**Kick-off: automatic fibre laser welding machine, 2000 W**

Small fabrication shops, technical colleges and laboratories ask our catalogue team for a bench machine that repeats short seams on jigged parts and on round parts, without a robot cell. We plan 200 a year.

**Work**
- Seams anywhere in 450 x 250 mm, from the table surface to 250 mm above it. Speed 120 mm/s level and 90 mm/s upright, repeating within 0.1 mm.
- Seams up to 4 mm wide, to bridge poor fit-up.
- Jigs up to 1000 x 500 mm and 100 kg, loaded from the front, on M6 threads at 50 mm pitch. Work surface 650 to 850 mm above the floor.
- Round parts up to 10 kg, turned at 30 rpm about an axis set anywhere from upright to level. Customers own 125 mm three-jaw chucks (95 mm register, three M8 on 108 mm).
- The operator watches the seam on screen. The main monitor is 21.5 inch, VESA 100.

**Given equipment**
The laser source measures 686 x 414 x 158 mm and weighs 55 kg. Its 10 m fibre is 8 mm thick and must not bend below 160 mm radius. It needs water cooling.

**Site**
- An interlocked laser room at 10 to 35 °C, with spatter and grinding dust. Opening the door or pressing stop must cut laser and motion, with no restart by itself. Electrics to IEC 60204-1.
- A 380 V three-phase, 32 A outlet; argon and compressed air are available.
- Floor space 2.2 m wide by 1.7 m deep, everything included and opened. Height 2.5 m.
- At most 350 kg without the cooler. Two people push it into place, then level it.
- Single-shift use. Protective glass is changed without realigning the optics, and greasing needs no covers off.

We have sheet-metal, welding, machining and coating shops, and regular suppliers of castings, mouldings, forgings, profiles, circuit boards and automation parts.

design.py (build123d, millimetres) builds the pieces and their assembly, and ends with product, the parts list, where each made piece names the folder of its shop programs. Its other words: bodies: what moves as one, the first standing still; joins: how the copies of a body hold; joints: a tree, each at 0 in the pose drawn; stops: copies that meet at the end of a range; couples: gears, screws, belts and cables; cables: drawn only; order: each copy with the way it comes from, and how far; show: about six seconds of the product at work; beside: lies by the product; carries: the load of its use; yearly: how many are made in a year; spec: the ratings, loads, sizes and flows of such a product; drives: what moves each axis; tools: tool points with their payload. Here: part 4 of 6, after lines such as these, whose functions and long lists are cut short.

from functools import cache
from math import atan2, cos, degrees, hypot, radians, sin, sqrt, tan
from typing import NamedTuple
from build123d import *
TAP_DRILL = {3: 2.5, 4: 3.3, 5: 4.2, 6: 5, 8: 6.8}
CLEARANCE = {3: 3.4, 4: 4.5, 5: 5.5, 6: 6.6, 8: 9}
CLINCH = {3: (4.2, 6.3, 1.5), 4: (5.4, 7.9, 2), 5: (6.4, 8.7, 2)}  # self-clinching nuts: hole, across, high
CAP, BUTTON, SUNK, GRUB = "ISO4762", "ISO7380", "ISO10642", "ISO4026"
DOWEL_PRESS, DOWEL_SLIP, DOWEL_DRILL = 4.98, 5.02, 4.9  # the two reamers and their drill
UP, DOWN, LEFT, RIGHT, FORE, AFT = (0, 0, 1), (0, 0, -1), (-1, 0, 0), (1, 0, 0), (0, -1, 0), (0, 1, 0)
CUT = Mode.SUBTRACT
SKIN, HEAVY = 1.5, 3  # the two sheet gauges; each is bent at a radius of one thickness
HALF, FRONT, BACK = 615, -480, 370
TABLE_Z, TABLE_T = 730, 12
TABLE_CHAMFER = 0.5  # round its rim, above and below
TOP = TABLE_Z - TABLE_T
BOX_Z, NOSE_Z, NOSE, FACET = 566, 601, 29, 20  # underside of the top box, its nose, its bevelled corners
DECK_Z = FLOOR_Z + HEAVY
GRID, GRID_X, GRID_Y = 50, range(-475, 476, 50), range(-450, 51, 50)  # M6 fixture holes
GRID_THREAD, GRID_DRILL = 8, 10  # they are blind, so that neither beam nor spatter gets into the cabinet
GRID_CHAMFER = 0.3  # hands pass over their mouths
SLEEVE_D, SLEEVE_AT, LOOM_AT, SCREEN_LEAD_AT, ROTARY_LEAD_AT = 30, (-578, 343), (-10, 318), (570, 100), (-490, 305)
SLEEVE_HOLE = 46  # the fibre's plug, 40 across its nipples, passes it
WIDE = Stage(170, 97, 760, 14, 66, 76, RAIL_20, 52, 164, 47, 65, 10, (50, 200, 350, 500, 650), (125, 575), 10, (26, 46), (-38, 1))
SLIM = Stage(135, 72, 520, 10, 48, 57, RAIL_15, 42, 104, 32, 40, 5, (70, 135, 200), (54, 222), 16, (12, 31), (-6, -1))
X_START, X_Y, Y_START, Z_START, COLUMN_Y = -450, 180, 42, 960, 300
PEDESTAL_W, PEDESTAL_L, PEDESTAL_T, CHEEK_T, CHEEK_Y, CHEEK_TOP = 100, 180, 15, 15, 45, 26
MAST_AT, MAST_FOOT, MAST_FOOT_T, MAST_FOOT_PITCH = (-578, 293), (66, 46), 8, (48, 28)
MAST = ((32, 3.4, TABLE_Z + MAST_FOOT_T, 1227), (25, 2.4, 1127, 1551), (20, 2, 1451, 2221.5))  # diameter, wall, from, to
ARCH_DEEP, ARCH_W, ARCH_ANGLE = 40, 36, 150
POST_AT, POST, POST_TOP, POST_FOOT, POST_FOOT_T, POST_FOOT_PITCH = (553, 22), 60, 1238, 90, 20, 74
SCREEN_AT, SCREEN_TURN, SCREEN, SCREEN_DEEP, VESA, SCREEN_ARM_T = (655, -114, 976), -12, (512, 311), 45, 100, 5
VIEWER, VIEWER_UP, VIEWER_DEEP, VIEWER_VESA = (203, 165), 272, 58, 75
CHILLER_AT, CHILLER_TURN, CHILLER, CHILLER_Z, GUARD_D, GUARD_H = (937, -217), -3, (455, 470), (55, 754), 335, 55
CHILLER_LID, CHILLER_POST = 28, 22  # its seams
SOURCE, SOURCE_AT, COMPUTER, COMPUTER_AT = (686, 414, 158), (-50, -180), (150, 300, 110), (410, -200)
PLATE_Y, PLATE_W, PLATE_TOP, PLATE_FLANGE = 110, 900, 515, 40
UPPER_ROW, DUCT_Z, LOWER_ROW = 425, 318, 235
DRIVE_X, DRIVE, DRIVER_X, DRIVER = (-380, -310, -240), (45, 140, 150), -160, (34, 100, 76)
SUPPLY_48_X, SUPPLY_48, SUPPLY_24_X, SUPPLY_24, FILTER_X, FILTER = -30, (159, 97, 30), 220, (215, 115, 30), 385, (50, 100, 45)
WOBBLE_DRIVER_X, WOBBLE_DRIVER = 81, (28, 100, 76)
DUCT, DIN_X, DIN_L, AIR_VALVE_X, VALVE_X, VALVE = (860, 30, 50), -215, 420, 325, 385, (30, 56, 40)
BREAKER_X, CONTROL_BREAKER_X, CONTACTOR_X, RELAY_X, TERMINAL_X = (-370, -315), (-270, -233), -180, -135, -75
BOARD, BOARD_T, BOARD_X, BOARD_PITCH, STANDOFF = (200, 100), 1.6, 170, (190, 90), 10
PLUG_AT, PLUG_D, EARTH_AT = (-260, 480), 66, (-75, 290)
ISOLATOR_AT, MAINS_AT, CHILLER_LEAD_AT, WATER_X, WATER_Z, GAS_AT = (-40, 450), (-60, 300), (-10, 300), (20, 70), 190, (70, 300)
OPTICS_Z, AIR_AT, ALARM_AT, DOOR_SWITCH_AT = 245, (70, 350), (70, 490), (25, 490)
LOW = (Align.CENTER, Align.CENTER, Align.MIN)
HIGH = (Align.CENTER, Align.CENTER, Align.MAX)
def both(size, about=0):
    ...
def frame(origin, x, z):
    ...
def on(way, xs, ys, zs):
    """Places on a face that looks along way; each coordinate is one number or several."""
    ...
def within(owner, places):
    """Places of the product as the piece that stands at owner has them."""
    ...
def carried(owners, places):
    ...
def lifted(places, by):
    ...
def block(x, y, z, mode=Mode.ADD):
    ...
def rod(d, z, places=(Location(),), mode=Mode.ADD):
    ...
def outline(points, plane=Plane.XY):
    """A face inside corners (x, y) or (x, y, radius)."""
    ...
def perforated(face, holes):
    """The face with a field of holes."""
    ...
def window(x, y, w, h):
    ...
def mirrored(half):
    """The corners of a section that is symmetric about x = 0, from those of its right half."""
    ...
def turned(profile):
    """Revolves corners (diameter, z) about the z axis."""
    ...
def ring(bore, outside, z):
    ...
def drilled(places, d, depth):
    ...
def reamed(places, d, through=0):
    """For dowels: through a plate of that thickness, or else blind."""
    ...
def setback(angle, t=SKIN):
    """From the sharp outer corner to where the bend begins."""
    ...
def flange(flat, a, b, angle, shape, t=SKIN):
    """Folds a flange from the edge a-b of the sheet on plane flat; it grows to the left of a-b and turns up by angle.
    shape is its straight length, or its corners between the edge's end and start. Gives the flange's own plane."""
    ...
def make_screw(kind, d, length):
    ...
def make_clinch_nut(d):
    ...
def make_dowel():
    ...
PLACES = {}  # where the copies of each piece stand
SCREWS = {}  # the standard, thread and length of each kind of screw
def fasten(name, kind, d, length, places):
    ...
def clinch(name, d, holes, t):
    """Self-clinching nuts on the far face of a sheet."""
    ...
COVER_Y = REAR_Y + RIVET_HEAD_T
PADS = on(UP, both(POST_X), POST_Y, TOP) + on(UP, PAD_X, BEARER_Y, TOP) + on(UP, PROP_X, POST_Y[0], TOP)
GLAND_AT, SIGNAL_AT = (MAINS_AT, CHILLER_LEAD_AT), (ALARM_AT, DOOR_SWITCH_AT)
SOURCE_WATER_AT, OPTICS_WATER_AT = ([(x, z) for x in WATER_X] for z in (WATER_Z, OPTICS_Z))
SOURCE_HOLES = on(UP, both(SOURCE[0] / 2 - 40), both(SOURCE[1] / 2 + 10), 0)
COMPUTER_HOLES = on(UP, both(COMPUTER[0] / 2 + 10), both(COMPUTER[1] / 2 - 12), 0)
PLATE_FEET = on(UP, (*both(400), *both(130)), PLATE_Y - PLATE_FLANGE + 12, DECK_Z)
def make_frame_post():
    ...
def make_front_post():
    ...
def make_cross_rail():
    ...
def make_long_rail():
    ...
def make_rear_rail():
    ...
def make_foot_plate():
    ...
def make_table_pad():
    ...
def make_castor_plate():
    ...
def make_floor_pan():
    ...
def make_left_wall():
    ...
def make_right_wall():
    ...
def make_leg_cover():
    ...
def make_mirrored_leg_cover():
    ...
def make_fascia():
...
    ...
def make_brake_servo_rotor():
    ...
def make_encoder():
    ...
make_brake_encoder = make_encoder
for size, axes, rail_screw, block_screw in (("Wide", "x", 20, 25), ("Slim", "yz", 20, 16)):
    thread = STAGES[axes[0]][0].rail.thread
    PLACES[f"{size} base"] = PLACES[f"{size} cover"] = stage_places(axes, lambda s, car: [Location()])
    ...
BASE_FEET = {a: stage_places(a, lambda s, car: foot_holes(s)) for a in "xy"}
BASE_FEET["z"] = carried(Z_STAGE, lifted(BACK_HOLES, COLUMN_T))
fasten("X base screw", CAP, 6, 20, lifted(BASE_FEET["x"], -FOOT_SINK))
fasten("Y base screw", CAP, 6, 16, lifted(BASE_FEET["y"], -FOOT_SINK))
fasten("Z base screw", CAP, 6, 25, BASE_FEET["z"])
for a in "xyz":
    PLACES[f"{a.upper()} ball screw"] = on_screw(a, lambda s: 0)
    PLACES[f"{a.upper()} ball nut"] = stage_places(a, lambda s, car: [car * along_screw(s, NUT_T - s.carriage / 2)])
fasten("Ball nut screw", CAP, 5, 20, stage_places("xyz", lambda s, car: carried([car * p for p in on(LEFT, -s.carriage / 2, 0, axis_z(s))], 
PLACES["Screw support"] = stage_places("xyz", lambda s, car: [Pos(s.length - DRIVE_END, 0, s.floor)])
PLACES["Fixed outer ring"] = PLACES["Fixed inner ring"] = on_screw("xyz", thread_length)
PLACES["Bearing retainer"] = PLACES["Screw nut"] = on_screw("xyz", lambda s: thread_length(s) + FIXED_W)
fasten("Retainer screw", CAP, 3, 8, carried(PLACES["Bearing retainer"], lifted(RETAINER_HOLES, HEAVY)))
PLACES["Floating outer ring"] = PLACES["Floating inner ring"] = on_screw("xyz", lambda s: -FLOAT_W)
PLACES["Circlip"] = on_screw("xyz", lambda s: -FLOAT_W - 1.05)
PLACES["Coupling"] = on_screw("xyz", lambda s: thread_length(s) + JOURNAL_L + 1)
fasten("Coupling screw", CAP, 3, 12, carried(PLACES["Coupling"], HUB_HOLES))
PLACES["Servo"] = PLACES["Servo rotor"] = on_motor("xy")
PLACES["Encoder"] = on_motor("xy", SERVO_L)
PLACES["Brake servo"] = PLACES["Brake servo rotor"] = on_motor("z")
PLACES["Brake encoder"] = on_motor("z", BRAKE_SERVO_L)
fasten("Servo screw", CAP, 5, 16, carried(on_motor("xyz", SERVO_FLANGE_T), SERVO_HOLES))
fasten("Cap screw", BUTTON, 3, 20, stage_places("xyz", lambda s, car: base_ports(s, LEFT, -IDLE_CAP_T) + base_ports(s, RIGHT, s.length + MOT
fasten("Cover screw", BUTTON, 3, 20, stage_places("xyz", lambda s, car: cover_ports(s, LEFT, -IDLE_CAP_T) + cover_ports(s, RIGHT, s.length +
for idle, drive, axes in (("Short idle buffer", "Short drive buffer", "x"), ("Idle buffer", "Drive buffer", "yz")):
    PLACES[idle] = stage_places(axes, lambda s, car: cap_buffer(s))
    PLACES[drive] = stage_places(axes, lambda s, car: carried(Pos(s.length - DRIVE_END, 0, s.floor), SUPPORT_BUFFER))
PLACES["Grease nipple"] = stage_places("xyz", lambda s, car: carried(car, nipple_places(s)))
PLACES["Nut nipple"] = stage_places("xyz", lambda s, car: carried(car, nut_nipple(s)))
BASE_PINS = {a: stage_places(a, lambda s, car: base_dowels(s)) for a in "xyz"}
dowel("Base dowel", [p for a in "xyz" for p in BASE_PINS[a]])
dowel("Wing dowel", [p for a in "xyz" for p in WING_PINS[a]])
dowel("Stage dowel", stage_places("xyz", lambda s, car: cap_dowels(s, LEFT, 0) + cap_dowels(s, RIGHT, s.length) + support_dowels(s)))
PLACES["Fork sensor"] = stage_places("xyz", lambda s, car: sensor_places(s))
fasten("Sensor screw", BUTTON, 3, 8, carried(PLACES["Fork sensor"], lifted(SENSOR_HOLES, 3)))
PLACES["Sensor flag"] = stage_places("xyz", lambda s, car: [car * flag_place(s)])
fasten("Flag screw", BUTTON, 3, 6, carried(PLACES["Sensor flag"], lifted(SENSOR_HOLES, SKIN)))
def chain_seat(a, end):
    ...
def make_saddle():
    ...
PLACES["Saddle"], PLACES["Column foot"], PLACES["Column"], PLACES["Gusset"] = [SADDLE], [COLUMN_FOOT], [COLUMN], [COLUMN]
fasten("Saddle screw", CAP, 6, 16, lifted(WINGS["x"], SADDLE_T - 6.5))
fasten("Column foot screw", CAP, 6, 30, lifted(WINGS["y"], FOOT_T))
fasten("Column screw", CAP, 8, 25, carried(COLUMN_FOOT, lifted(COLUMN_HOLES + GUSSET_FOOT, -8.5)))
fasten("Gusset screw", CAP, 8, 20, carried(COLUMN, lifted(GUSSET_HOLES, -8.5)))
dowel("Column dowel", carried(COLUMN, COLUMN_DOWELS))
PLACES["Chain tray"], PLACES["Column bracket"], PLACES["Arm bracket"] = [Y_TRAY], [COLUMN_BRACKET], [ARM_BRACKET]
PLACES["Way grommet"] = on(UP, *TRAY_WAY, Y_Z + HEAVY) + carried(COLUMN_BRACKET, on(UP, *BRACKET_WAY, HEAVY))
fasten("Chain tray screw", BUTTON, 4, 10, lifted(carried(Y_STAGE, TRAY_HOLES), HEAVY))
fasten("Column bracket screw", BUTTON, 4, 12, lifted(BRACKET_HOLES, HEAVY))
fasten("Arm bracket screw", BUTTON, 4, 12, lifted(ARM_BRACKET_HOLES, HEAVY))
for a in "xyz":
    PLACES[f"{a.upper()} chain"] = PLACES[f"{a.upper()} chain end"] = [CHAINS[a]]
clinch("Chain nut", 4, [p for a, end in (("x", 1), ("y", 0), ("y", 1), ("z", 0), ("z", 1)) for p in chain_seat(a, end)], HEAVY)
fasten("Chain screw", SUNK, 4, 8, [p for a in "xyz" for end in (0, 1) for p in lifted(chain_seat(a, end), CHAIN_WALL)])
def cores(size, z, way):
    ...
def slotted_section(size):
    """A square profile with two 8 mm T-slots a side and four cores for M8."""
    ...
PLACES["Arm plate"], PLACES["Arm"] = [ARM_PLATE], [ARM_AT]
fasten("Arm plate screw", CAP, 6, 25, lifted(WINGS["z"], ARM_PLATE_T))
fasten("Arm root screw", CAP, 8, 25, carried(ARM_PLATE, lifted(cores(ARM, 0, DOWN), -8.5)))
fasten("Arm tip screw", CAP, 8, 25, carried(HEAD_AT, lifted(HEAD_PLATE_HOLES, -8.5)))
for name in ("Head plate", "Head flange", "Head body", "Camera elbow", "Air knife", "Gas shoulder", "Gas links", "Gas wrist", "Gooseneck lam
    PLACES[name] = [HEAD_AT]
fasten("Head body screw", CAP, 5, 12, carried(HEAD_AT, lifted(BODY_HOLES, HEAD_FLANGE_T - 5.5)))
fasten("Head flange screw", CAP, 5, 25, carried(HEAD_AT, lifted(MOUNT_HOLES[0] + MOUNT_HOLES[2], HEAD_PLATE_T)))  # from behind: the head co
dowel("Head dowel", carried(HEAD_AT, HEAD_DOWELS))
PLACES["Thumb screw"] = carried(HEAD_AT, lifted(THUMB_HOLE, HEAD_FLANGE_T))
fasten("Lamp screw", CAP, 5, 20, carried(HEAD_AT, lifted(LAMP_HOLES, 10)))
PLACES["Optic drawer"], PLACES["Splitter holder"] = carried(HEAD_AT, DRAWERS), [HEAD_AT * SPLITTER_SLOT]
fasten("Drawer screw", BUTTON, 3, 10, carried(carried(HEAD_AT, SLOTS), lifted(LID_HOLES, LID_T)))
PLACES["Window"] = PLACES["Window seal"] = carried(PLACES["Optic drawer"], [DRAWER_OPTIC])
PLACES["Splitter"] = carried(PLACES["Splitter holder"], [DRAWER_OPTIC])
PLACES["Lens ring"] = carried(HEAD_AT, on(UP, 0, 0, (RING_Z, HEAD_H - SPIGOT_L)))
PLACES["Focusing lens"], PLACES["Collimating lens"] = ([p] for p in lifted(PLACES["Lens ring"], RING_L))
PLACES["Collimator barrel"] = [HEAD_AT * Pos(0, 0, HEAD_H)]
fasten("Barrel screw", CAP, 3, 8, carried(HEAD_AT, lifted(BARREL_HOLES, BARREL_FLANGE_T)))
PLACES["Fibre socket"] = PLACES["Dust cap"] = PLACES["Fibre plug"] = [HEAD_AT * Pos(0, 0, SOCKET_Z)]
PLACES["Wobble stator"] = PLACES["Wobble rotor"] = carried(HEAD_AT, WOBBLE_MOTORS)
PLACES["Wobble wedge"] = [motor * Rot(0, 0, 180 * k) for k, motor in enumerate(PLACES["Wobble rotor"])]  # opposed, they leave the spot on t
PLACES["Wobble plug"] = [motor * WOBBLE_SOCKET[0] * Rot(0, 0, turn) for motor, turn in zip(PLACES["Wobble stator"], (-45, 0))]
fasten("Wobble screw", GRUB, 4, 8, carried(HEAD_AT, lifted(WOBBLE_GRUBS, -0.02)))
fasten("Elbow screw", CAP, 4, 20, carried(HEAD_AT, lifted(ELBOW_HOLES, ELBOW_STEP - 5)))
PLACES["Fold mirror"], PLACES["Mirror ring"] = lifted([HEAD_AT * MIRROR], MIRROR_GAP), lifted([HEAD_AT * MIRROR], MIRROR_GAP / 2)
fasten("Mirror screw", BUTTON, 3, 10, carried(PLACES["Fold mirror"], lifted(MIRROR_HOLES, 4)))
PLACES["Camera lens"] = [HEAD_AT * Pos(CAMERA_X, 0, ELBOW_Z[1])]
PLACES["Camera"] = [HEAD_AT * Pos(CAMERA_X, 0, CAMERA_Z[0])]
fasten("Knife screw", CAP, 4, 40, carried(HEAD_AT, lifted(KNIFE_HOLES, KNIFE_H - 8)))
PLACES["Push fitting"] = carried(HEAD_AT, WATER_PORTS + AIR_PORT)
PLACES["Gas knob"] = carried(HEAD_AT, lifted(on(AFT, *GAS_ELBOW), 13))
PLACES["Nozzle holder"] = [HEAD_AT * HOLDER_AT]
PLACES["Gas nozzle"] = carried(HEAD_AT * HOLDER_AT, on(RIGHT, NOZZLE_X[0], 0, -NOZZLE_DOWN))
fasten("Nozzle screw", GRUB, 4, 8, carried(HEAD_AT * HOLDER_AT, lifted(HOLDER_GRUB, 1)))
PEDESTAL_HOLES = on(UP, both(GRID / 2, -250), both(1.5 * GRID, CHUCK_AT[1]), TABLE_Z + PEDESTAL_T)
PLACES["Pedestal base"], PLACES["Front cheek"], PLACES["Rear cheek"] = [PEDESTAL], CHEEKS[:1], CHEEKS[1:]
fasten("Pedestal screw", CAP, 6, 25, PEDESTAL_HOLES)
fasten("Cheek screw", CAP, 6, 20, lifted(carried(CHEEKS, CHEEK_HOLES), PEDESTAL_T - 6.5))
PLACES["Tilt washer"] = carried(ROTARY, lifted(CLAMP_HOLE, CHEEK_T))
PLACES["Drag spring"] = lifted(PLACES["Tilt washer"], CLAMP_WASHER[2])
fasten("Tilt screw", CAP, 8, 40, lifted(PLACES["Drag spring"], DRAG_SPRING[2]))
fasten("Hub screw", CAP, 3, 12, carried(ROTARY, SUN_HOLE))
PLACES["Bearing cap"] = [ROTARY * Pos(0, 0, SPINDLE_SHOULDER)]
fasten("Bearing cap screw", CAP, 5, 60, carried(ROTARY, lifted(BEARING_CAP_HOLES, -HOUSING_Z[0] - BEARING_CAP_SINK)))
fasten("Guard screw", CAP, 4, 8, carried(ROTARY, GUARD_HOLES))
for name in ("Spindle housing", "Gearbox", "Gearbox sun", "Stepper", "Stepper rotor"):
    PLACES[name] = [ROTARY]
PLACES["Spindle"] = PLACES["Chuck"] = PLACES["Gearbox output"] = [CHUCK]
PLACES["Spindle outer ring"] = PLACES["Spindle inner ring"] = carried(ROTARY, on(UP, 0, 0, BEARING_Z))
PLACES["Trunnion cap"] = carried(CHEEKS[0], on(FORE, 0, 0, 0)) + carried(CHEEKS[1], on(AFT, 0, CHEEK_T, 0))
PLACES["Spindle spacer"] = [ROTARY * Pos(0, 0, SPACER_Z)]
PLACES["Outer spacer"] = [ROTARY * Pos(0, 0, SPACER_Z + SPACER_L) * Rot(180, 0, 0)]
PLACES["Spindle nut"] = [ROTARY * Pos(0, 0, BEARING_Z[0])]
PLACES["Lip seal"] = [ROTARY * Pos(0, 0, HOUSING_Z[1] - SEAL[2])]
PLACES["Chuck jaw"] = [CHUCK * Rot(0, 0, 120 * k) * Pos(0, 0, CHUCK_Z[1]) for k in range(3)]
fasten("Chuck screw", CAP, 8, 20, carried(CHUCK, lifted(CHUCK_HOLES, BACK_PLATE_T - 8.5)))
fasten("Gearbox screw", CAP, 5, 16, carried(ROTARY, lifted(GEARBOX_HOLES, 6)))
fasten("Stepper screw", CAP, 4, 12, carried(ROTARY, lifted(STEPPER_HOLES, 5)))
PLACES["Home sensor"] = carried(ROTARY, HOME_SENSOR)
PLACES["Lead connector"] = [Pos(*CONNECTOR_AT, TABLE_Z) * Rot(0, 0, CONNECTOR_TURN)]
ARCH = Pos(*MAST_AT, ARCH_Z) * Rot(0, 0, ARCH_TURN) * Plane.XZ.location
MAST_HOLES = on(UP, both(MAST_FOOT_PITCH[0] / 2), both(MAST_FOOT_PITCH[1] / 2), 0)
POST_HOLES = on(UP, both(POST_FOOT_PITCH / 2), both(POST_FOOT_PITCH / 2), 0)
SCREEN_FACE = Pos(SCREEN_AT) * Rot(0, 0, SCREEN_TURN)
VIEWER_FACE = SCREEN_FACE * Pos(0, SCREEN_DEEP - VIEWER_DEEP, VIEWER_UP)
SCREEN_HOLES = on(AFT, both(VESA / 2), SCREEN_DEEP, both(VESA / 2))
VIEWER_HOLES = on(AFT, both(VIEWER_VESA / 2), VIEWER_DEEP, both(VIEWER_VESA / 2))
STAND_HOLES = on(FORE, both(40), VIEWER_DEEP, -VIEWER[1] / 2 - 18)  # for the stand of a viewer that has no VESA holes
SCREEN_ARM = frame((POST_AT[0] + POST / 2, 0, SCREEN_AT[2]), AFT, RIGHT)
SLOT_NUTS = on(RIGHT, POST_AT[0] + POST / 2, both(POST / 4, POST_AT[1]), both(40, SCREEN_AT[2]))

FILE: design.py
@cache
def make_screen_post():
    with BuildPart() as post:
        extrude(slotted_section(POST), POST_TOP - TABLE_Z - POST_FOOT_T)
        drilled(cores(POST, 0, DOWN), 8, 20)
    return post.part


@cache
def make_slot_nut():
    with BuildPart() as nut:
        extrude(outline(mirrored([(3.9, -0.5), (3.9, -2.5), (6.8, -2.5), (6.8, -4.9), (4.2, -7.5)]), Plane.XZ), 10, both=True)
        drilled([Location()], 6, 8)
    return nut.part


@cache
def make_screen_arm():
    angle = 90 + SCREEN_TURN
    back = (SCREEN_FACE * Pos(0, SCREEN_DEEP)).position
    across = (back.X - SCREEN_ARM.position.X) / cos(radians(SCREEN_TURN))  # from the corner to the middle of the screens
    near = back.Y - across * sin(radians(SCREEN_TURN)) + setback(angle, SCREEN_ARM_T)
    middle, far, half = across - setback(angle, SCREEN_ARM_T), POST_AT[1] + POST / 2, 65
    top = half + VIEWER_UP + 50
    with BuildPart() as arm:
        extrude(outline([(near, -half), (far, -half, 5), (far, half, 5), (near, half)]), SCREEN_ARM_T)
        flange(Plane.XY, (near, -half), (near, half), angle,
               [(2 * half, middle - 72, 3), (top, middle - 72, 8), (top, middle + 72, 8), (0, middle + 72, 8)], SCREEN_ARM_T)
        drilled(within(SCREEN_ARM, lifted(SLOT_NUTS, SCREEN_ARM_T)), CLEARANCE[6], SCREEN_ARM_T)
        drilled(within(SCREEN_ARM, lifted(carried(SCREEN_FACE, SCREEN_HOLES) + carried(VIEWER_FACE, VIEWER_HOLES), SCREEN_ARM_T)), CLEARANCE[4], SCREEN_ARM_T)
        drilled(within(SCREEN_ARM, carried(VIEWER_FACE, STAND_HOLES)), 4, SCREEN_ARM_T)
    return arm.part


def monitor(size, deep, thick, rim, chin, holes):
    """The face lies on y = 0."""
    w, h = size
    extrude(outline(mirrored([(w / 2, -h / 2, 4), (w / 2, h / 2, 4)]), Plane.XZ), -thick)
    block(both(0.3 * w), (thick, deep), both(0.33 * h))
    block(both(w / 2 - rim), (0, 3), (chin - h / 2, h / 2 - rim), CUT)
    drilled(holes, 4, 10)


@cache
def make_screen():
    with BuildPart() as screen:
        monitor(SCREEN, SCREEN_DEEP, 18, 14, 24, SCREEN_HOLES)  # VESA 100
    return screen.part


@cache
def make_screen_glass():
    with BuildPart() as glass:
        block(both(SCREEN[0] / 2 - 14), (2, 3), (24 - SCREEN[1] / 2, SCREEN[1] / 2 - 14))
    return glass.part


@cache
def make_viewer():
    with BuildPart() as viewer:
        monitor(VIEWER, VIEWER_DEEP, 30, 17, 24, VIEWER_HOLES)  # VESA 75
        rod(7, (0, 1.5), on(FORE, range(-54, 55, 18), 0, 13 - VIEWER[1] / 2))
    return viewer.part

@cache
def make_viewer_glass():
    with BuildPart() as glass:
        block(both(VIEWER[0] / 2 - 17), (2, 3), (24 - VIEWER[1] / 2, VIEWER[1] / 2 - 17))
    return glass.part


TABLE, TABLE_EARTH = Pos(0, 0, TOP), on(DOWN, -100, X_Y, TOP)  # the earth screw's hole lies under the X stage
GROMMETS = {"Sleeve grommet": (SLEEVE_HOLE, [SLEEVE_AT]), "Loom grommet": (60, [LOOM_AT]), "Lead grommet": (30, [SCREEN_LEAD_AT, ROTARY_LEAD_AT])}


def grommet(name):
    hole = GROMMETS[name][0] + 0.4
    turned([(hole - 4, -TABLE_T - 2), (hole - 1, -TABLE_T - 2), (hole + 1, -TABLE_T), (hole, -TABLE_T), (hole, 0), (hole + 4, 0), (hole + 3, 2), (hole - 4, 2)])


@cache
def make_sleeve_grommet():
    with BuildPart() as bush:
        grommet("Sleeve grommet")
        ring(SLEEVE_D + 0.5, SLEEVE_HOLE - 2, (-1, 2))
        block((0, SLEEVE_HOLE), both(0.15), (-TABLE_T - 2, 2), CUT)  # split: it goes round the fibre once the plug is through
    return bush.part


@cache
def make_loom_grommet():
    with BuildPart() as bush:
        grommet("Loom grommet")
    return bush.part


@cache
def make_lead_grommet():
    with BuildPart() as bush:
        grommet("Lead grommet")
    return bush.part


def table_outline():
    return outline(mirrored([(HALF - FACET, FRONT - FACET), (HALF, FRONT), (HALF, BACK, 2)]))


@cache
def make_table():
    threads = (lifted(PEDESTAL_HOLES, -PEDESTAL_T) + lifted(BASE_FEET["x"], -WIDE.floor)  # these go through, and their screws close them
               + carried(Pos(*MAST_AT, TABLE_Z), MAST_HOLES) + carried(Pos(*POST_AT, TABLE_Z), POST_HOLES))
    grid = on(UP, GRID_X, GRID_Y, TABLE_T)
    with BuildPart() as table:
        with BuildSketch():
            add(table_outline())
            for d, spots in GROMMETS.values():
                with Locations(*spots):
                    Circle(d / 2, mode=CUT)
        extrude(amount=TABLE_T)
        chamfer([edge for face in table.faces().filter_by(Plane.XY) for edge in face.outer_wire().edges()], TABLE_CHAMFER)
        with Locations(*grid):
            CounterSinkHole(6 / 2, 6 / 2 + GRID_CHAMFER, GRID_THREAD, 90)
        drilled(grid, TAP_DRILL[6], GRID_DRILL)
        drilled(within(TABLE, threads), 6, TABLE_T)
        reamed(within(TABLE, BASE_PINS["x"]), DOWEL_PRESS)
        drilled(within(TABLE, chain_seat("x", 0)), 4, TABLE_T)
        drilled(within(TABLE, TABLE_EARTH), 5, TABLE_T)
        with Locations(*within(TABLE, lifted(PADS, TABLE_T))):
            CounterSinkHole(CLEARANCE[8] / 2, 2.24 * 8 / 2, TABLE_T, 90)
    return table.part


PLACES["Table"] = [TABLE]
for name, (_, spots) in GROMMETS.items():
    PLACES[name] = [Pos(*at, TABLE_Z) for at in spots]
fasten("Table screw", SUNK, 8, 20, lifted(PADS, TABLE_T))
PLACES["Mast foot"] = [Pos(*MAST_AT, TABLE_Z)]
fasten("Mast screw", CAP, 6, 16, carried(PLACES["Mast foot"], lifted(MAST_HOLES, MAST_FOOT_T)))
PLACES["Lower mast"], PLACES["Middle mast"], PLACES["Upper mast"] = ([Pos(*MAST_AT, tube[2])] for tube in MAST)
PLACES["Arch floor"], PLACES["Arch side"] = [ARCH], [ARCH * Pos(0, 0, z) for z in (-ARCH_W / 2 - SKIN, ARCH_W / 2)]
PLACES["Post foot"], PLACES["Screen post"] = [Pos(*POST_AT, TABLE_Z)], [Pos(*POST_AT, TABLE_Z + POST_FOOT_T)]
fasten("Post screw", CAP, 8, 30, carried(PLACES["Post foot"], lifted(cores(POST, 0, DOWN), -8.5)))
fasten("Post foot screw", CAP, 6, 25, carried(PLACES["Post foot"], lifted(POST_HOLES, POST_FOOT_T - 6.5)))
PLACES["Slot nut"], PLACES["Screen arm"] = SLOT_NUTS, [SCREEN_ARM]
fasten("Screen arm screw", BUTTON, 6, 12, lifted(SLOT_NUTS, SCREEN_ARM_T))
PLACES["Screen"] = PLACES["Screen glass"] = [SCREEN_FACE]
PLACES["Viewer"] = PLACES["Viewer glass"] = [VIEWER_FACE]
fasten("Stand screw", BUTTON, 4, 6, carried(VIEWER_FACE, STAND_HOLES))
fasten("Screen screw", BUTTON, 4, 12, lifted(carried(SCREEN_FACE, SCREEN_HOLES) + carried(VIEWER_FACE, VIEWER_HOLES), SCREEN_ARM_T))


# ================================================================ Water chiller, bought complete; its front lies on y = 0
CHILLER_PLACE = Pos(*CHILLER_AT) * Rot(0, 0, CHILLER_TURN)
CHILLER_HALF, CHILLER_DOOR, GUARD_Y = CHILLER[0] / 2, (195, (393, 706)), 240
CHILLER_FLOOR = CHILLER_Z[0] + SKIN
SOURCE_TAILS, OPTICS_TAILS = (on(AFT, (-160, -110), CHILLER[1], z) for z in (WATER_Z, OPTICS_Z))  # its two circuits


GRILLES = {"Front grille": (frame((0, SKIN, 220), RIGHT, FORE), (370, 262)), "Side grille": (frame((SKIN - CHILLER_HALF, CHILLER[1] / 2, 405), FORE, LEFT), (400, 610))}


def grille(name, columns, rows, pitch, slot):
    w, h = GRILLES[name][1]
    slots = [window((c - (columns - 1 - r % 2) / 2) * pitch[0], (r - (rows - 1) / 2) * pitch[1], *slot) for r in range(rows) for c in range(columns - r % 2)]
    extrude(perforated(Face(window(0, 0, w, h)), slots), SKIN, dir=UP)


@cache
def make_front_grille():
    with BuildPart() as sheet:
        grille("Front grille", 9, 27, (40, 9.2), (33, 5))
    return sheet.part


@cache
def make_side_grille():
    with BuildPart() as sheet:
        grille("Side grille", 5, 40, (78, 15), (68, 9))
    return sheet.part


@cache
def make_chiller_case():
    low, high = CHILLER_Z
    with BuildPart() as case:
        for inset, mode in ((0, Mode.ADD), (SKIN, CUT)):
            with BuildSketch(Plane.XY.offset(low + inset)):
                with Locations((0, CHILLER[1] / 2)):
                    RectangleRounded(CHILLER[0] - 2 * inset, CHILLER[1] - 2 * inset, 12 - inset)
            extrude(amount=high - low - 2 * inset, mode=mode)
        block(both(CHILLER_DOOR[0] + 12), (SKIN, 6), (CHILLER_DOOR[1][0] - 12, CHILLER_DOOR[1][1] + 12))
        block(both(CHILLER_DOOR[0] + 2), (0, 4), (CHILLER_DOOR[1][0] - 2, CHILLER_DOOR[1][1] + 2), CUT)
        for place, size in GRILLES.values():
            with Locations(place):
                Box(*size, SKIN, align=LOW, mode=CUT)
        drilled(on(UP, 0, GUARD_Y, high), GUARD_D - 20, SKIN)
        with BuildSketch(Plane.XY.offset(high - CHILLER_LID)):  # seams of the lid and the corner posts
            with Locations((0, CHILLER[1] / 2)):
                RectangleRounded(CHILLER[0] + 2, CHILLER[1] + 2, 13)
                RectangleRounded(CHILLER[0] - 1.2, CHILLER[1] - 1.2, 11.4, mode=CUT)
        extrude(amount=1.2, mode=CUT)
        for x in both(CHILLER_HALF - CHILLER_POST):
            block(both(0.6, x), (0, 0.6), (low, high - CHILLER_LID), CUT)
        rod(24, (0, 30), SOURCE_TAILS)
        rod(14, (0, 30), OPTICS_TAILS)
    return case.part


@cache
def make_lid_screw():
    with BuildPart() as head:
        turned([(0, 0), (9, 0), (8, 1.5), (4, 2.5), (0, 2.5)])
    return head.part


@cache
def make_chiller_door():
    with BuildPart() as door:
        block(both(CHILLER_DOOR[0]), (0, 4), CHILLER_DOOR[1])
    return door.part


@cache
def make_chiller_latch():
    with BuildPart() as latch:
        with BuildSketch(Plane.XZ):
            with Locations((-143, 547)):
                RectangleRounded(26, 90, 6)
        extrude(amount=3)
        block(both(7, -143), (-7, -3), (508, 578))
    return latch.part


@cache
def make_chiller_display():
    with BuildPart() as display:
        block((-22, 95), (-2, 0), (560, 665))
        rod(12, (0, 1.5), on(FORE, (-8, 8, 24), -2, 586) + on(FORE, 64, -2, 617))
    return display.part


@cache
def make_chiller_legend():
    with BuildPart() as legend:
        block((-82, -22), (-2, 0), (560, 665))
    return legend.part


@cache
def make_chiller_readout():
    with BuildPart() as readout:
        block(both(18), (-1, 0), both(9))
    return readout.part


@cache
def make_fan_guard():
    r, rise = GUARD_D / 2, 14
    hoops = [(r, GUARD_H - rise - 9 * k) for k in range(4)] + [(r - 12 * k, GUARD_H - rise + rise * k / 10) for k in range(1, 10)]
    with BuildPart() as guard:
        rib = [(40, GUARD_H + 4), (r + 4.5, GUARD_H - rise + 3), (r + 4.5, 4), (r + 28, 4), (r + 28, 0), (r + 0.5, 0), (r + 0.5, GUARD_H - rise - 1), (40, GUARD_H)]
        extrude([Rot(0, 0, 45 * k) * outline(rib if k % 2 else rib[:2] + [(r + 4.5, 8), (r + 0.5, 8)] + rib[6:], Plane.XZ) for k in range(8)], 2.5, both=True)
        revolve([outline([(x - 1.8, z), (x, z - 1.8), (x + 1.8, z), (x, z + 1.8)], Plane.XZ) for x, z in hoops], Axis.Z)
        rod(96, (GUARD_H - 6, GUARD_H + 5))
    return guard.part


@cache
def make_chiller_fan():
    with BuildPart() as fan:
        rod(92, (-20, GUARD_H - 6))
        with Locations(*[Rot(0, 0, 72 * k) * Pos(92, 0, 12) * Rot(22, 0, 0) for k in range(5)]):
            Cylinder(58, 2)
    return fan.part


@cache
def make_chiller_castor():
    with BuildPart() as unit:
        castor(CHILLER_Z[0], 42, 24, 50)
    return unit.part


@cache
def make_condenser():
    with BuildPart() as coil:
        block((12 - CHILLER_HALF, 50 - CHILLER_HALF), (40, CHILLER[1] - 30), (CHILLER_FLOOR, 715))
    return coil.part


@cache
def make_intake_filter():
    with BuildPart() as mat:
        block(both(185), (8, 14), (CHILLER_FLOOR, 360))
    return mat.part


@cache
def make_compressor():
    with BuildPart() as can:
        turned([(0, 0), (170, 0), (170, 14), (120, 14), (120, 250), (80, 275), (0, 280)])
        rod(60, (90, 240), on(UP, 85, 0, 0))
    return can.part


@cache
def make_water_tank():
    with BuildPart() as tank:
        block(both(110), both(90), (0, 340))
        block(both(98), both(78), (12, 328), CUT)
        rod(50, (340, 365))
        rod(40, (328, 365), mode=CUT)
    return tank.part


@cache
def make_water_pump():
    with BuildPart() as pump:
        block(both(45), both(60), (0, 20))
        rod(105, (-80, 50), on(AFT, 0, 0, 68))
        rod(125, (50, 85), on(AFT, 0, 0, 68))
        rod(26, (100, 160), on(UP, 0, 68, 0))
    return pump.part


for name in ("Chiller case", "Chiller door", "Chiller latch", "Chiller display", "Chiller legend", "Condenser", "Intake filter"):
    PLACES[name] = [CHILLER_PLACE]
for name, (place, _) in GRILLES.items():
    PLACES[name] = [CHILLER_PLACE * place]
PLACES["Chiller readout"] = carried(CHILLER_PLACE, on(UP, 8, -2, (608, 638)))
PLACES["Lid screw"] = carried(CHILLER_PLACE, on(UP, (*both(CHILLER_HALF - 45), 0), (18, CHILLER[1] - 18), CHILLER_Z[1]))
PLACES["Fan guard"] = PLACES["Chiller fan"] = [CHILLER_PLACE * Pos(0, GUARD_Y, CHILLER_Z[1])]
PLACES["Chiller castor"] = [CHILLER_PLACE * Pos(x, y, CHILLER_Z[0]) * Rot(0, 0, -60) for x in both(CHILLER_HALF - 45) for y in (40, CHILLER[1] - 40)]
PLACES["Compressor"] = [CHILLER_PLACE * Pos(-70, 120, CHILLER_FLOOR)]
PLACES["Water tank"] = [CHILLER_PLACE * Pos(-45, 365, CHILLER_FLOOR)]
PLACES["Water pump"] = [CHILLER_PLACE * Pos(145, 300, CHILLER_FLOOR)]


# ================================================================ Electrical bay
BACK_PLATE = frame((0, PLATE_Y, 0), RIGHT, FORE)


def on_plate(x, z):
    """A unit on the back plate: its x points left, its y up and its z to the rear."""
    return frame((x, PLATE_Y, z), LEFT, AFT)


def ear_holes(size):
    return on(UP, 0, both(size[1] / 2 + 7), 0)


UNITS = {"Servo drive": (DRIVE, [on_plate(x, UPPER_ROW) for x in DRIVE_X]), "Stepper driver": (DRIVER, [on_plate(DRIVER_X, UPPER_ROW)]),
         "Stepper supply": (SUPPLY_48, [on_plate(SUPPLY_48_X, UPPER_ROW)]), "Control supply": (SUPPLY_24, [on_plate(SUPPLY_24_X, UPPER_ROW)]),
         "Mains filter": (FILTER, [on_plate(FILTER_X, UPPER_ROW)]), "Wobble driver": (WOBBLE_DRIVER, [on_plate(WOBBLE_DRIVER_X, UPPER_ROW)]),
         "Gas valve": (VALVE, [on_plate(VALVE_X, LOWER_ROW)]), "Air valve": (VALVE, [on_plate(AIR_VALVE_X, LOWER_ROW)])}
UNIT_HOLES = [p for size, places in UNITS.values() for p in carried(places, ear_holes(size))]
DUCT_AT, DIN_AT, BOARD_AT = on_plate(0, DUCT_Z), on_plate(DIN_X, LOWER_ROW), on_plate(BOARD_X, LOWER_ROW)
DUCT_HOLES, DIN_HOLES = on(UP, (*both(DUCT[0] / 2 - 20), 0), 0, 0), on(UP, both(DIN_L / 2 - 8), 0, 0)
PLATE_HOLES, PLATE_EARTH = UNIT_HOLES + carried(DUCT_AT, DUCT_HOLES) + carried(DIN_AT, DIN_HOLES), [on_plate(30, LOWER_ROW)]
BOARD_HOLES = on(UP, (*both(BOARD_PITCH[0] / 2), 0), both(BOARD_PITCH[1] / 2), 0)
BOARD_SOCKETS = {"x": (77, 42), "y": (55, 42), "z": (33, 42), "rotary": (14, 42), "driver": (-15, 42), "buttons": (-34, 42),
                 "key": (-51, 42), "chiller": (-64, 42), "safety": (-77, 42), "controller": (-84, 0), "supply": (80, -42), "fans": (63, -42), "head": (44, -42),
                 "air": (17, -42), "brake": (-17, -42), "source": (-38, -42), "valve": (-59, -42), "ready": (-80, -42)}


@cache
def make_back_plate():
    half, low = PLATE_W / 2 - setback(90, HEAVY), DECK_Z + setback(90, HEAVY)
    reach = PLATE_FLANGE - setback(90, HEAVY)
    with BuildPart() as plate:
        extrude(outline(mirrored([(half, low), (half, PLATE_TOP)])), HEAVY)
        flange(Plane.XY, (half - 3, low), (3 - half, low), 90, reach, HEAVY)
        flange(Plane.XY, (-half, low + 3), (-half, PLATE_TOP), 90, reach, HEAVY)
        flange(Plane.XY, (half, PLATE_TOP), (half, low + 3), 90, reach, HEAVY)
        drilled(within(BACK_PLATE, lifted(PLATE_FEET, HEAVY)), CLEARANCE[5], HEAVY)
        drilled(within(BACK_PLATE, PLATE_HOLES), CLINCH[4][0], HEAVY)
        drilled(within(BACK_PLATE, PLATE_EARTH), CLINCH[5][0], HEAVY)
        drilled(within(BACK_PLATE, carried(BOARD_AT, BOARD_HOLES)), 3, HEAVY)
    return plate.part


def plate_unit(size):
    """A case with a mounting ear above and below."""
    w, h, deep = size
    block(both(w / 2), both(h / 2), (0, deep))
    block(both(10), both(h / 2 + 13), (0, 2))
    drilled(lifted(ear_holes(size), 2), CLEARANCE[4], 2)


def vents(size):
    with Locations((0, 0, size[2])):
        with GridLocations(9, 1, int(size[0] / 14), 1):
            Box(4, size[1] / 2, 2, align=HIGH, mode=CUT)


DRIVE_SOCKETS = {"bus out": (10, 45), "motor": (10, -45), "bus in": (-10, 45), "encoder": (-10, -45)}


@cache
def make_servo_drive():
    with BuildPart() as drive:
        plate_unit(DRIVE)
        for x, y in DRIVE_SOCKETS.values():
            block(both(7, x), both(16, y), (DRIVE[2], DRIVE[2] + 8))
    return drive.part


@cache
def make_stepper_driver():
    with BuildPart() as driver:
        plate_unit(DRIVER)
        for y in both(24):
            block(both(6), both(18, y), (DRIVER[2], DRIVER[2] + 8))
    return driver.part


WOBBLE_DRIVER_SOCKETS = on(UP, 0, (-32, -6, 32), WOBBLE_DRIVER[2] + 8)  # the two motors and the bus


@cache
def make_wobble_driver():
    with BuildPart() as driver:
        plate_unit(WOBBLE_DRIVER)
        with Locations(*WOBBLE_DRIVER_SOCKETS):
            Box(12, 20, 8, align=HIGH)
    return driver.part


@cache
def make_stepper_supply():
    with BuildPart() as supply:
        plate_unit(SUPPLY_48)
        vents(SUPPLY_48)
    return supply.part


@cache
def make_control_supply():
    with BuildPart() as supply:
        plate_unit(SUPPLY_24)
        vents(SUPPLY_24)
    return supply.part


@cache
def make_mains_filter():
    with BuildPart() as unit:
        plate_unit(FILTER)
    return unit.part


@cache
def make_gas_valve():
    with BuildPart() as valve:
        plate_unit(VALVE)
        rod(12, (0, 10), on(UP, 0, both(16), VALVE[2]))
    return valve.part


make_air_valve = make_gas_valve


@cache
def make_wire_duct():
    length, wide, deep = DUCT
    with BuildPart() as duct:
        block(both(length / 2), both(wide / 2), (0, deep))
        block(both(length / 2), both(wide / 2 - 1.5), (2, deep), CUT)
        with Locations((0, 0, 10)):
            with GridLocations(20, 1, 42, 1):
                Box(11, wide, deep, align=LOW, mode=CUT)
        drilled(lifted(DUCT_HOLES, 2), CLEARANCE[4], 2)
    return duct.part


@cache
def make_din_rail():
    with BuildPart() as rail:  # EN 60715 top hat rail, 35 x 7.5
        extrude(outline(mirrored([(13.5, 0), (13.5, 6.5), (17.5, 6.5), (17.5, 7.5), (12.5, 7.5), (12.5, 1)]), Plane.YZ), DIN_L / 2, both=True)
        drilled(lifted(DIN_HOLES, 1), CLEARANCE[4], 1)
    return rail.part


DIN_HEIGHT = {"Power breaker": 82, "Control breaker": 82, "Contactor": 78, "Safety relay": 99, "Terminal row": 56}


def din_unit(wide, high, deep):
    """A modular unit that clips over the 35 mm rail."""
    extrude(outline(mirrored([(16.5, 7.5), (17.5, 7.5), (17.5, 6.5), (16.8, 6.5), (16.8, 4), (high / 2, 4), (high / 2, deep - 18), (22, deep - 18), (22, deep)]), Plane.YZ), wide / 2 - 0.2, both=True)
    for y in ((-17.5, -16.5), (-20.5, -18.7)):  # the lower hook springs
        block(both(wide), y, (6.5 if y[0] > -18 else 4, 24), CUT)


@cache
def make_power_breaker():
    with BuildPart() as breaker:
        din_unit(54, DIN_HEIGHT["Power breaker"], 72)
        block(both(24), (2, 10), (72, 82))
    return breaker.part


@cache
def make_control_breaker():
    with BuildPart() as breaker:
        din_unit(36, DIN_HEIGHT["Control breaker"], 72)
        block(both(15), (2, 10), (72, 82))
    return breaker.part


@cache
def make_contactor():
    with BuildPart() as contactor:
        din_unit(45, DIN_HEIGHT["Contactor"], 90)
    return contactor.part


@cache
def make_safety_relay():
    with BuildPart() as relay:
        din_unit(22.5, DIN_HEIGHT["Safety relay"], 112)
    return relay.part


@cache
def make_terminal_row():
    with BuildPart() as row:
        din_unit(80, DIN_HEIGHT["Terminal row"], 48)
        with Locations((0, 0, 48)):
            with GridLocations(8, 1, 9, 1):
                Box(0.8, 44, 10, align=HIGH, mode=CUT)
    return row.part


@cache
def make_interface_board():
    with BuildPart() as board:
        with BuildSketch():
            Rectangle(*BOARD)
        extrude(amount=BOARD_T)
        drilled(lifted(BOARD_HOLES, BOARD_T), 3.2, BOARD_T)
    return board.part


@cache
def make_board_spacer():
    with BuildPart() as spacer:
        ring(3.2, 6, (0, STANDOFF))
    return spacer.part


def floor_unit(size, holes):
    block(both(size[0] / 2), both(size[1] / 2), (0, size[2]))
    with Locations(*holes):
        Box(24, 24, 3, align=LOW)
    drilled(lifted(holes, 3), CLEARANCE[5], 3)


SOURCE_PORTS = {"fibre": (-150, 125), "inlet": (60, 40), "outlet": (110, 40), "power": (170, 100), "enable": (-40, 120), "control": (0, 120), "interlock": (40, 120)}


@cache
def make_laser_source():
    with BuildPart() as source:
        floor_unit(SOURCE, SOURCE_HOLES)
        for y, z in SOURCE_PORTS.values():
            rod(26, (0, 20), on(LEFT, -SOURCE[0] / 2, y, z))
    return source.part


@cache
def make_controller():
    with BuildPart() as computer:
        floor_unit(COMPUTER, COMPUTER_HOLES)
        with Locations((0, 0, COMPUTER[2])):
            with GridLocations(12, 1, 11, 1):
                Box(6, COMPUTER[1], 12, align=HIGH, mode=CUT)
        block(both(65), (COMPUTER[1] / 2, COMPUTER[1] / 2 + 6), (50, 80))  # sockets
    return computer.part


@cache
def make_isolator():
    with BuildPart() as switch:
        block(both(32), both(32), (0, 5))
        rod(44, (5, 16))
        block(both(6), both(26), (16, 32))
        rod(22, (-60, 0))
    return switch.part


@cache
def make_isolator_body():
    with BuildPart() as contacts:
        block(both(26), both(26), (-60, -12))
        rod(22, (-60, 0), mode=CUT)
    return contacts.part


@cache
def make_isolator_nut():
    with BuildPart() as nut:
        panel_nut(22)
    return nut.part


def bulkhead(thread, bore, out, inward):
    with BuildSketch() as collar:
        RegularPolygon(thread / 2 + 2.5, 6, major_radius=False)
    extrude(collar.sketch, 6)
    rod(thread, (-inward, out))
    rod(bore, (-inward, out), mode=CUT)


@cache
def make_gland():
    with BuildPart() as gland:
        bulkhead(25, 16.5, 28, 10)
    return gland.part


@cache
def make_gland_nut():
    with BuildPart() as nut:
        panel_nut(25)
    return nut.part


@cache
def make_water_bulkhead():
    with BuildPart() as union:
        bulkhead(26, 14, 30, 24)
    return union.part


@cache
def make_water_nut():
    with BuildPart() as nut:
        panel_nut(26)
    return nut.part


@cache
def make_gas_bulkhead():
    with BuildPart() as union:
        bulkhead(14, 6.2, 16, 14)
    return union.part

make_air_bulkhead = make_optics_bulkhead = make_gas_bulkhead


@cache
def make_signal_socket():
    with BuildPart() as socket:
        turned([(0, -14), (16, -14), (16, 0), (20, 0), (20, 10), (12, 10), (12, 1), (0, 1)])
    return socket.part


@cache
def make_signal_plug():
    with BuildPart() as plug:
        turned([(0, 2), (12, 2), (12, 10), (15, 10), (15, 40), (8, 52), (0, 52)])
    return plug.part


make_socket_nut = make_lamp_nut


@cache
def make_gas_nut():
    with BuildPart() as nut:
        panel_nut(14)
    return nut.part


@cache
def make_mains_plug():
    with BuildPart() as plug:
        turned([(0, 0), (26, 0), (34, 30), (PLUG_D - 12, 50), (PLUG_D - 12, 100), (PLUG_D, 100), (PLUG_D, 108), (PLUG_D - 8, 108), (PLUG_D - 8, 150), (PLUG_D - 14, 150), (PLUG_D - 14, 110), (0, 110)])
        rod(6, (110, 146), [Rot(0, 0, 72 * k) * Pos(15, 0) for k in range(5)])
    return plug.part


def on_inlet(*spots):
    return [frame((x, COVER_Y + SKIN, z), LEFT, AFT) for x, z in spots]


PLACES["Laser source"], PLACES["Controller"] = [Pos(*SOURCE_AT, DECK_Z)], [Pos(*COMPUTER_AT, DECK_Z)]
fasten("Source screw", CAP, 5, 8, carried(PLACES["Laser source"], lifted(SOURCE_HOLES, 3)))
fasten("Controller screw", CAP, 5, 8, carried(PLACES["Controller"], lifted(COMPUTER_HOLES, 3)))
PLACES["Back plate"] = [BACK_PLATE]
fasten("Back plate screw", CAP, 5, 8, lifted(PLATE_FEET, HEAVY))
for name, (_, places) in UNITS.items():
    PLACES[name] = places
fasten("Unit screw", BUTTON, 4, 8, lifted(UNIT_HOLES + carried(DUCT_AT, DUCT_HOLES), 2) + carried(DIN_AT, lifted(DIN_HOLES, 1)))
PLACES["Wire duct"], PLACES["Din rail"] = [DUCT_AT], [DIN_AT]
PLACES["Power breaker"] = [on_plate(x, LOWER_ROW) for x in BREAKER_X]
PLACES["Control breaker"] = [on_plate(x, LOWER_ROW) for x in CONTROL_BREAKER_X]
PLACES["Contactor"], PLACES["Safety relay"], PLACES["Terminal row"] = ([on_plate(x, LOWER_ROW)] for x in (CONTACTOR_X, RELAY_X, TERMINAL_X))
PLACES["Interface board"], PLACES["Board spacer"] = [BOARD_AT * Pos(0, 0, STANDOFF)], carried(BOARD_AT, BOARD_HOLES)
fasten("Board screw", CAP, 3, 16, carried(BOARD_AT, lifted(BOARD_HOLES, STANDOFF + BOARD_T)))
PLACES["Mains plug"] = on(LEFT, *PLUG_AT, PLUG_D / 2)
clinch("Unit nut", 4, PLATE_HOLES, HEAVY)
clinch("Earth nut", 5, PLATE_EARTH, HEAVY)
fasten("Earth screw", CAP, 5, 6, on(UP, *EARTH_AT, DECK_Z) + PLATE_EARTH + TABLE_EARTH)
PLACES["Isolator"] = PLACES["Isolator body"] = PLACES["Isolator nut"] = on_inlet(ISOLATOR_AT)
PLACES["Gland"] = PLACES["Gland nut"] = on_inlet(*GLAND_AT)
PLACES["Water bulkhead"] = PLACES["Water nut"] = on_inlet(*SOURCE_WATER_AT)
PLACES["Gas bulkhead"], PLACES["Air bulkhead"], PLACES["Optics bulkhead"] = on_inlet(GAS_AT), on_inlet(AIR_AT), on_inlet(*OPTICS_WATER_AT)
PLACES["Gas nut"] = on_inlet(GAS_AT, AIR_AT, *OPTICS_WATER_AT)
PLACES["Signal socket"] = PLACES["Signal plug"] = PLACES["Socket nut"] = on_inlet(*SIGNAL_AT)


if __name__ == "__main__":
    assembly = Compound(children=[
        *[at * make_frame_post() for at in PLACES["Frame post"]],  # Frame post
        PLACES["Front post"][0] * make_front_post(),  # Front post-1
        *[at * make_cross_rail() for at in PLACES["Cross rail"]],  # Cross rail
        *[at * make_long_rail() for at in PLACES["Long rail"]],  # Long rail
        *[at * make_rear_rail() for at in PLACES["Rear rail"]],  # Rear rail
        *[at * make_foot_plate() for at in PLACES["Foot plate"]],  # Foot plate
        *[at * make_table_pad() for at in PLACES["Table pad"]],  # Table pad
        *[at * make_castor_plate() for at in PLACES["Castor plate"]],  # Castor plate
        PLACES["Floor pan"][0] * make_floor_pan(),  # Floor pan-1
        PLACES["Left wall"][0] * make_left_wall(),  # Left wall-1
        PLACES["Right wall"][0] * make_right_wall(),  # Right wall-1
        *[at * make_leg_cover() for at in PLACES["Leg cover"]],  # Leg cover
        *[at * make_mirrored_leg_cover() for at in PLACES["Mirrored leg cover"]],  # Mirrored leg cover
        PLACES["Fascia"][0] * make_fascia(),  # Fascia-1
        PLACES["Panel well"][0] * make_panel_well(),  # Panel well-1
        PLACES["Front panel"][0] * make_front_panel(),  # Front panel-1
        PLACES["Rear apron"][0] * make_rear_apron(),  # Rear apron-1
        *[at * make_door_stop() for at in PLACES["Door stop"]],  # Door stop
        *[at * make_slide_bracket() for at in PLACES["Slide bracket"]],  # Slide bracket
        *[at * make_castor() for at in PLACES["Castor"]],  # Castor
        *[at * make_screw(*SCREWS["Castor screw"]) for at in PLACES["Castor screw"]],  # Castor screw
        *[at * make_levelling_foot() for at in PLACES["Levelling foot"]],  # Levelling foot
        *[at * make_foot_pad() for at in PLACES["Foot pad"]],  # Foot pad
        *[at * make_foot_nut() for at in PLACES["Foot nut"]],  # Foot nut
        PLACES["Button panel"][0] * make_button_panel(),  # Button panel-1
        *[at * make_screw(*SCREWS["Panel screw"]) for at in PLACES["Panel screw"]],  # Panel screw
        *[at * make_push_button() for at in PLACES["Push button"]],  # Push button
        PLACES["Start button"][0] * make_start_button(),  # Start button-1
        PLACES["Stop button"][0] * make_stop_button(),  # Stop button-1
        PLACES["Key switch"][0] * make_key_switch(),  # Key switch-1
        *[at * make_button_nut() for at in PLACES["Button nut"]],  # Button nut
        PLACES["Ready lamp"][0] * make_ready_lamp(),  # Ready lamp-1
        PLACES["Lamp nut"][0] * make_lamp_nut(),  # Lamp nut-1
        PLACES["Drawer front"][0] * make_drawer_front(),  # Drawer front-1
        PLACES["Drawer pull"][0] * make_drawer_pull(),  # Drawer pull-1
        *[at * make_screw(*SCREWS["Pull screw"]) for at in PLACES["Pull screw"]],  # Pull screw
        PLACES["Drawer tray"][0] * make_drawer_tray(),  # Drawer tray-1
        *[at * make_slide_runner() for at in PLACES["Slide runner"]],  # Slide runner
        *[at * make_slide_member() for at in PLACES["Slide member"]],  # Slide member
        *[at * make_screw(*SCREWS["Runner screw"]) for at in PLACES["Runner screw"]],  # Runner screw
        *[at * make_screw(*SCREWS["Tray screw"]) for at in PLACES["Tray screw"]],  # Tray screw
        PLACES["Keyboard"][0] * make_keyboard(),  # Keyboard-1
        *[at * make_cabinet_fan() for at in PLACES["Cabinet fan"]],  # Cabinet fan
        *[at * make_screw(*SCREWS["Fan screw"]) for at in PLACES["Fan screw"]],  # Fan screw
        *[at * make_front_filter() for at in PLACES["Front filter"]],  # Front filter
        *[at * make_rear_filter() for at in PLACES["Rear filter"]],  # Rear filter
        *[at * make_fan_filter() for at in PLACES["Fan filter"]],  # Fan filter
        *[at * make_side_door() for at in PLACES["Side door"]],  # Side door
        *[at * make_door_backing() for at in PLACES["Door backing"]],  # Door backing
        *[at * make_cam_lock() for at in PLACES["Cam lock"]],  # Cam lock
        *[at * make_lock_nut() for at in PLACES["Lock nut"]],  # Lock nut
        *[at * make_lock_cam() for at in PLACES["Lock cam"]],  # Lock cam
        *[at * make_rear_cover() for at in PLACES["Rear cover"]],  # Rear cover
        PLACES["Inlet panel"][0] * make_inlet_panel(),  # Inlet panel-1
        *[at * make_rivet_nut() for at in PLACES["Rivet nut"]],  # Rivet nut
        *[at * make_screw(*SCREWS["Rear screw"]) for at in PLACES["Rear screw"]],  # Rear screw
        *[at * make_clinch_nut(5) for at in PLACES["Floor nut"]],  # Floor nut
        *[at * make_clinch_nut(3) for at in PLACES["Panel nut"]],  # Panel nut
        *[at * make_earth_tab() for at in PLACES["Earth tab"]],  # Earth tab
        PLACES["Wide base"][0] * make_wide_base(),  # Wide base-1
        PLACES["Wide cover"][0] * make_wide_cover(),  # Wide cover-1
        PLACES["Wide idle cap"][0] * make_wide_idle_cap(),  # Wide idle cap-1
        PLACES["Wide motor cap"][0] * make_wide_motor_cap(),  # Wide motor cap-1
        PLACES["Wide carriage"][0] * make_wide_carriage(),  # Wide carriage-1
        *[at * make_wide_rail() for at in PLACES["Wide rail"]],  # Wide rail
        *[at * make_wide_block() for at in PLACES["Wide block"]],  # Wide block
        *[at * make_screw(*SCREWS["Wide rail screw"]) for at in PLACES["Wide rail screw"]],  # Wide rail screw
        *[at * make_screw(*SCREWS["Wide block screw"]) for at in PLACES["Wide block screw"]],  # Wide block screw
        *[at * make_screw(*SCREWS["Wide support screw"]) for at in PLACES["Wide support screw"]],  # Wide support screw
        *[at * make_slim_base() for at in PLACES["Slim base"]],  # Slim base
        *[at * make_slim_cover() for at in PLACES["Slim cover"]],  # Slim cover
        *[at * make_slim_idle_cap() for at in PLACES["Slim idle cap"]],  # Slim idle cap
        *[at * make_slim_motor_cap() for at in PLACES["Slim motor cap"]],  # Slim motor cap
        *[at * make_slim_carriage() for at in PLACES["Slim carriage"]],  # Slim carriage
        *[at * make_slim_rail() for at in PLACES["Slim rail"]],  # Slim rail
        *[at * make_slim_block() for at in PLACES["Slim block"]],  # Slim block
        *[at * make_screw(*SCREWS["Slim rail screw"]) for at in PLACES["Slim rail screw"]],  # Slim rail screw
        *[at * make_screw(*SCREWS["Slim block screw"]) for at in PLACES["Slim block screw"]],  # Slim block screw
        *[at * make_screw(*SCREWS["Slim support screw"]) for at in PLACES["Slim support screw"]],  # Slim support screw
        *[at * make_screw(*SCREWS["X base screw"]) for at in PLACES["X base screw"]],  # X base screw
        *[at * make_screw(*SCREWS["Y base screw"]) for at in PLACES["Y base screw"]],  # Y base screw
        *[at * make_screw(*SCREWS["Z base screw"]) for at in PLACES["Z base screw"]],  # Z base screw
        PLACES["X ball screw"][0] * make_x_ball_screw(),  # X ball screw-1
        PLACES["X ball nut"][0] * make_x_ball_nut(),  # X ball nut-1
        PLACES["Y ball screw"][0] * make_y_ball_screw(),  # Y ball screw-1
        PLACES["Y ball nut"][0] * make_y_ball_nut(),  # Y ball nut-1
        PLACES["Z ball screw"][0] * make_z_ball_screw(),  # Z ball screw-1
        PLACES["Z ball nut"][0] * make_z_ball_nut(),  # Z ball nut-1
        *[at * make_screw(*SCREWS["Ball nut screw"]) for at in PLACES["Ball nut screw"]],  # Ball nut screw
        *[at * make_screw_support() for at in PLACES["Screw support"]],  # Screw support
        *[at * make_fixed_outer_ring() for at in PLACES["Fixed outer ring"]],  # Fixed outer ring
        *[at * make_fixed_inner_ring() for at in PLACES["Fixed inner ring"]],  # Fixed inner ring
        *[at * make_bearing_retainer() for at in PLACES["Bearing retainer"]],  # Bearing retainer
        *[at * make_screw_nut() for at in PLACES["Screw nut"]],  # Screw nut
        *[at * make_screw(*SCREWS["Retainer screw"]) for at in PLACES["Retainer screw"]],  # Retainer screw
        *[at * make_floating_outer_ring() for at in PLACES["Floating outer ring"]],  # Floating outer ring
        *[at * make_floating_inner_ring() for at in PLACES["Floating inner ring"]],  # Floating inner ring
        *[at * make_circlip() for at in PLACES["Circlip"]],  # Circlip
        *[at * make_coupling() for at in PLACES["Coupling"]],  # Coupling
        *[at * make_screw(*SCREWS["Coupling screw"]) for at in PLACES["Coupling screw"]],  # Coupling screw
        *[at * make_servo() for at in PLACES["Servo"]],  # Servo
        *[at * make_servo_rotor() for at in PLACES["Servo rotor"]],  # Servo rotor
        *[at * make_encoder() for at in PLACES["Encoder"]],  # Encoder
        PLACES["Brake servo"][0] * make_brake_servo(),  # Brake servo-1
        PLACES["Brake servo rotor"][0] * make_brake_servo_rotor(),  # Brake servo rotor-1
        PLACES["Brake encoder"][0] * make_brake_encoder(),  # Brake encoder-1
        *[at * make_screw(*SCREWS["Servo screw"]) for at in PLACES["Servo screw"]],  # Servo screw
        *[at * make_screw(*SCREWS["Cap screw"]) for at in PLACES["Cap screw"]],  # Cap screw
        *[at * make_screw(*SCREWS["Cover screw"]) for at in PLACES["Cover screw"]],  # Cover screw
        PLACES["Short idle buffer"][0] * make_buffer(WIDE.buffer),  # Short idle buffer-1
        PLACES["Short drive buffer"][0] * make_buffer(WIDE.buffer),  # Short drive buffer-1
        *[at * make_buffer(SLIM.buffer) for at in PLACES["Idle buffer"]],  # Idle buffer
        *[at * make_buffer(SLIM.buffer) for at in PLACES["Drive buffer"]],  # Drive buffer
        *[at * make_grease_nipple(4) for at in PLACES["Grease nipple"]],  # Grease nipple
        *[at * make_grease_nipple(6) for at in PLACES["Nut nipple"]],  # Nut nipple
        *[at * make_dowel() for at in PLACES["Base dowel"]],  # Base dowel
        *[at * make_dowel() for at in PLACES["Wing dowel"]],  # Wing dowel
        *[at * make_dowel() for at in PLACES["Stage dowel"]],  # Stage dowel
        *[at * make_fork_sensor() for at in PLACES["Fork sensor"]],  # Fork sensor
        *[at * make_screw(*SCREWS["Sensor screw"]) for at in PLACES["Sensor screw"]],  # Sensor screw
        *[at * make_sensor_flag() for at in PLACES["Sensor flag"]],  # Sensor flag
        *[at * make_screw(*SCREWS["Flag screw"]) for at in PLACES["Flag screw"]],  # Flag screw
        PLACES["Saddle"][0] * make_saddle(),  # Saddle-1
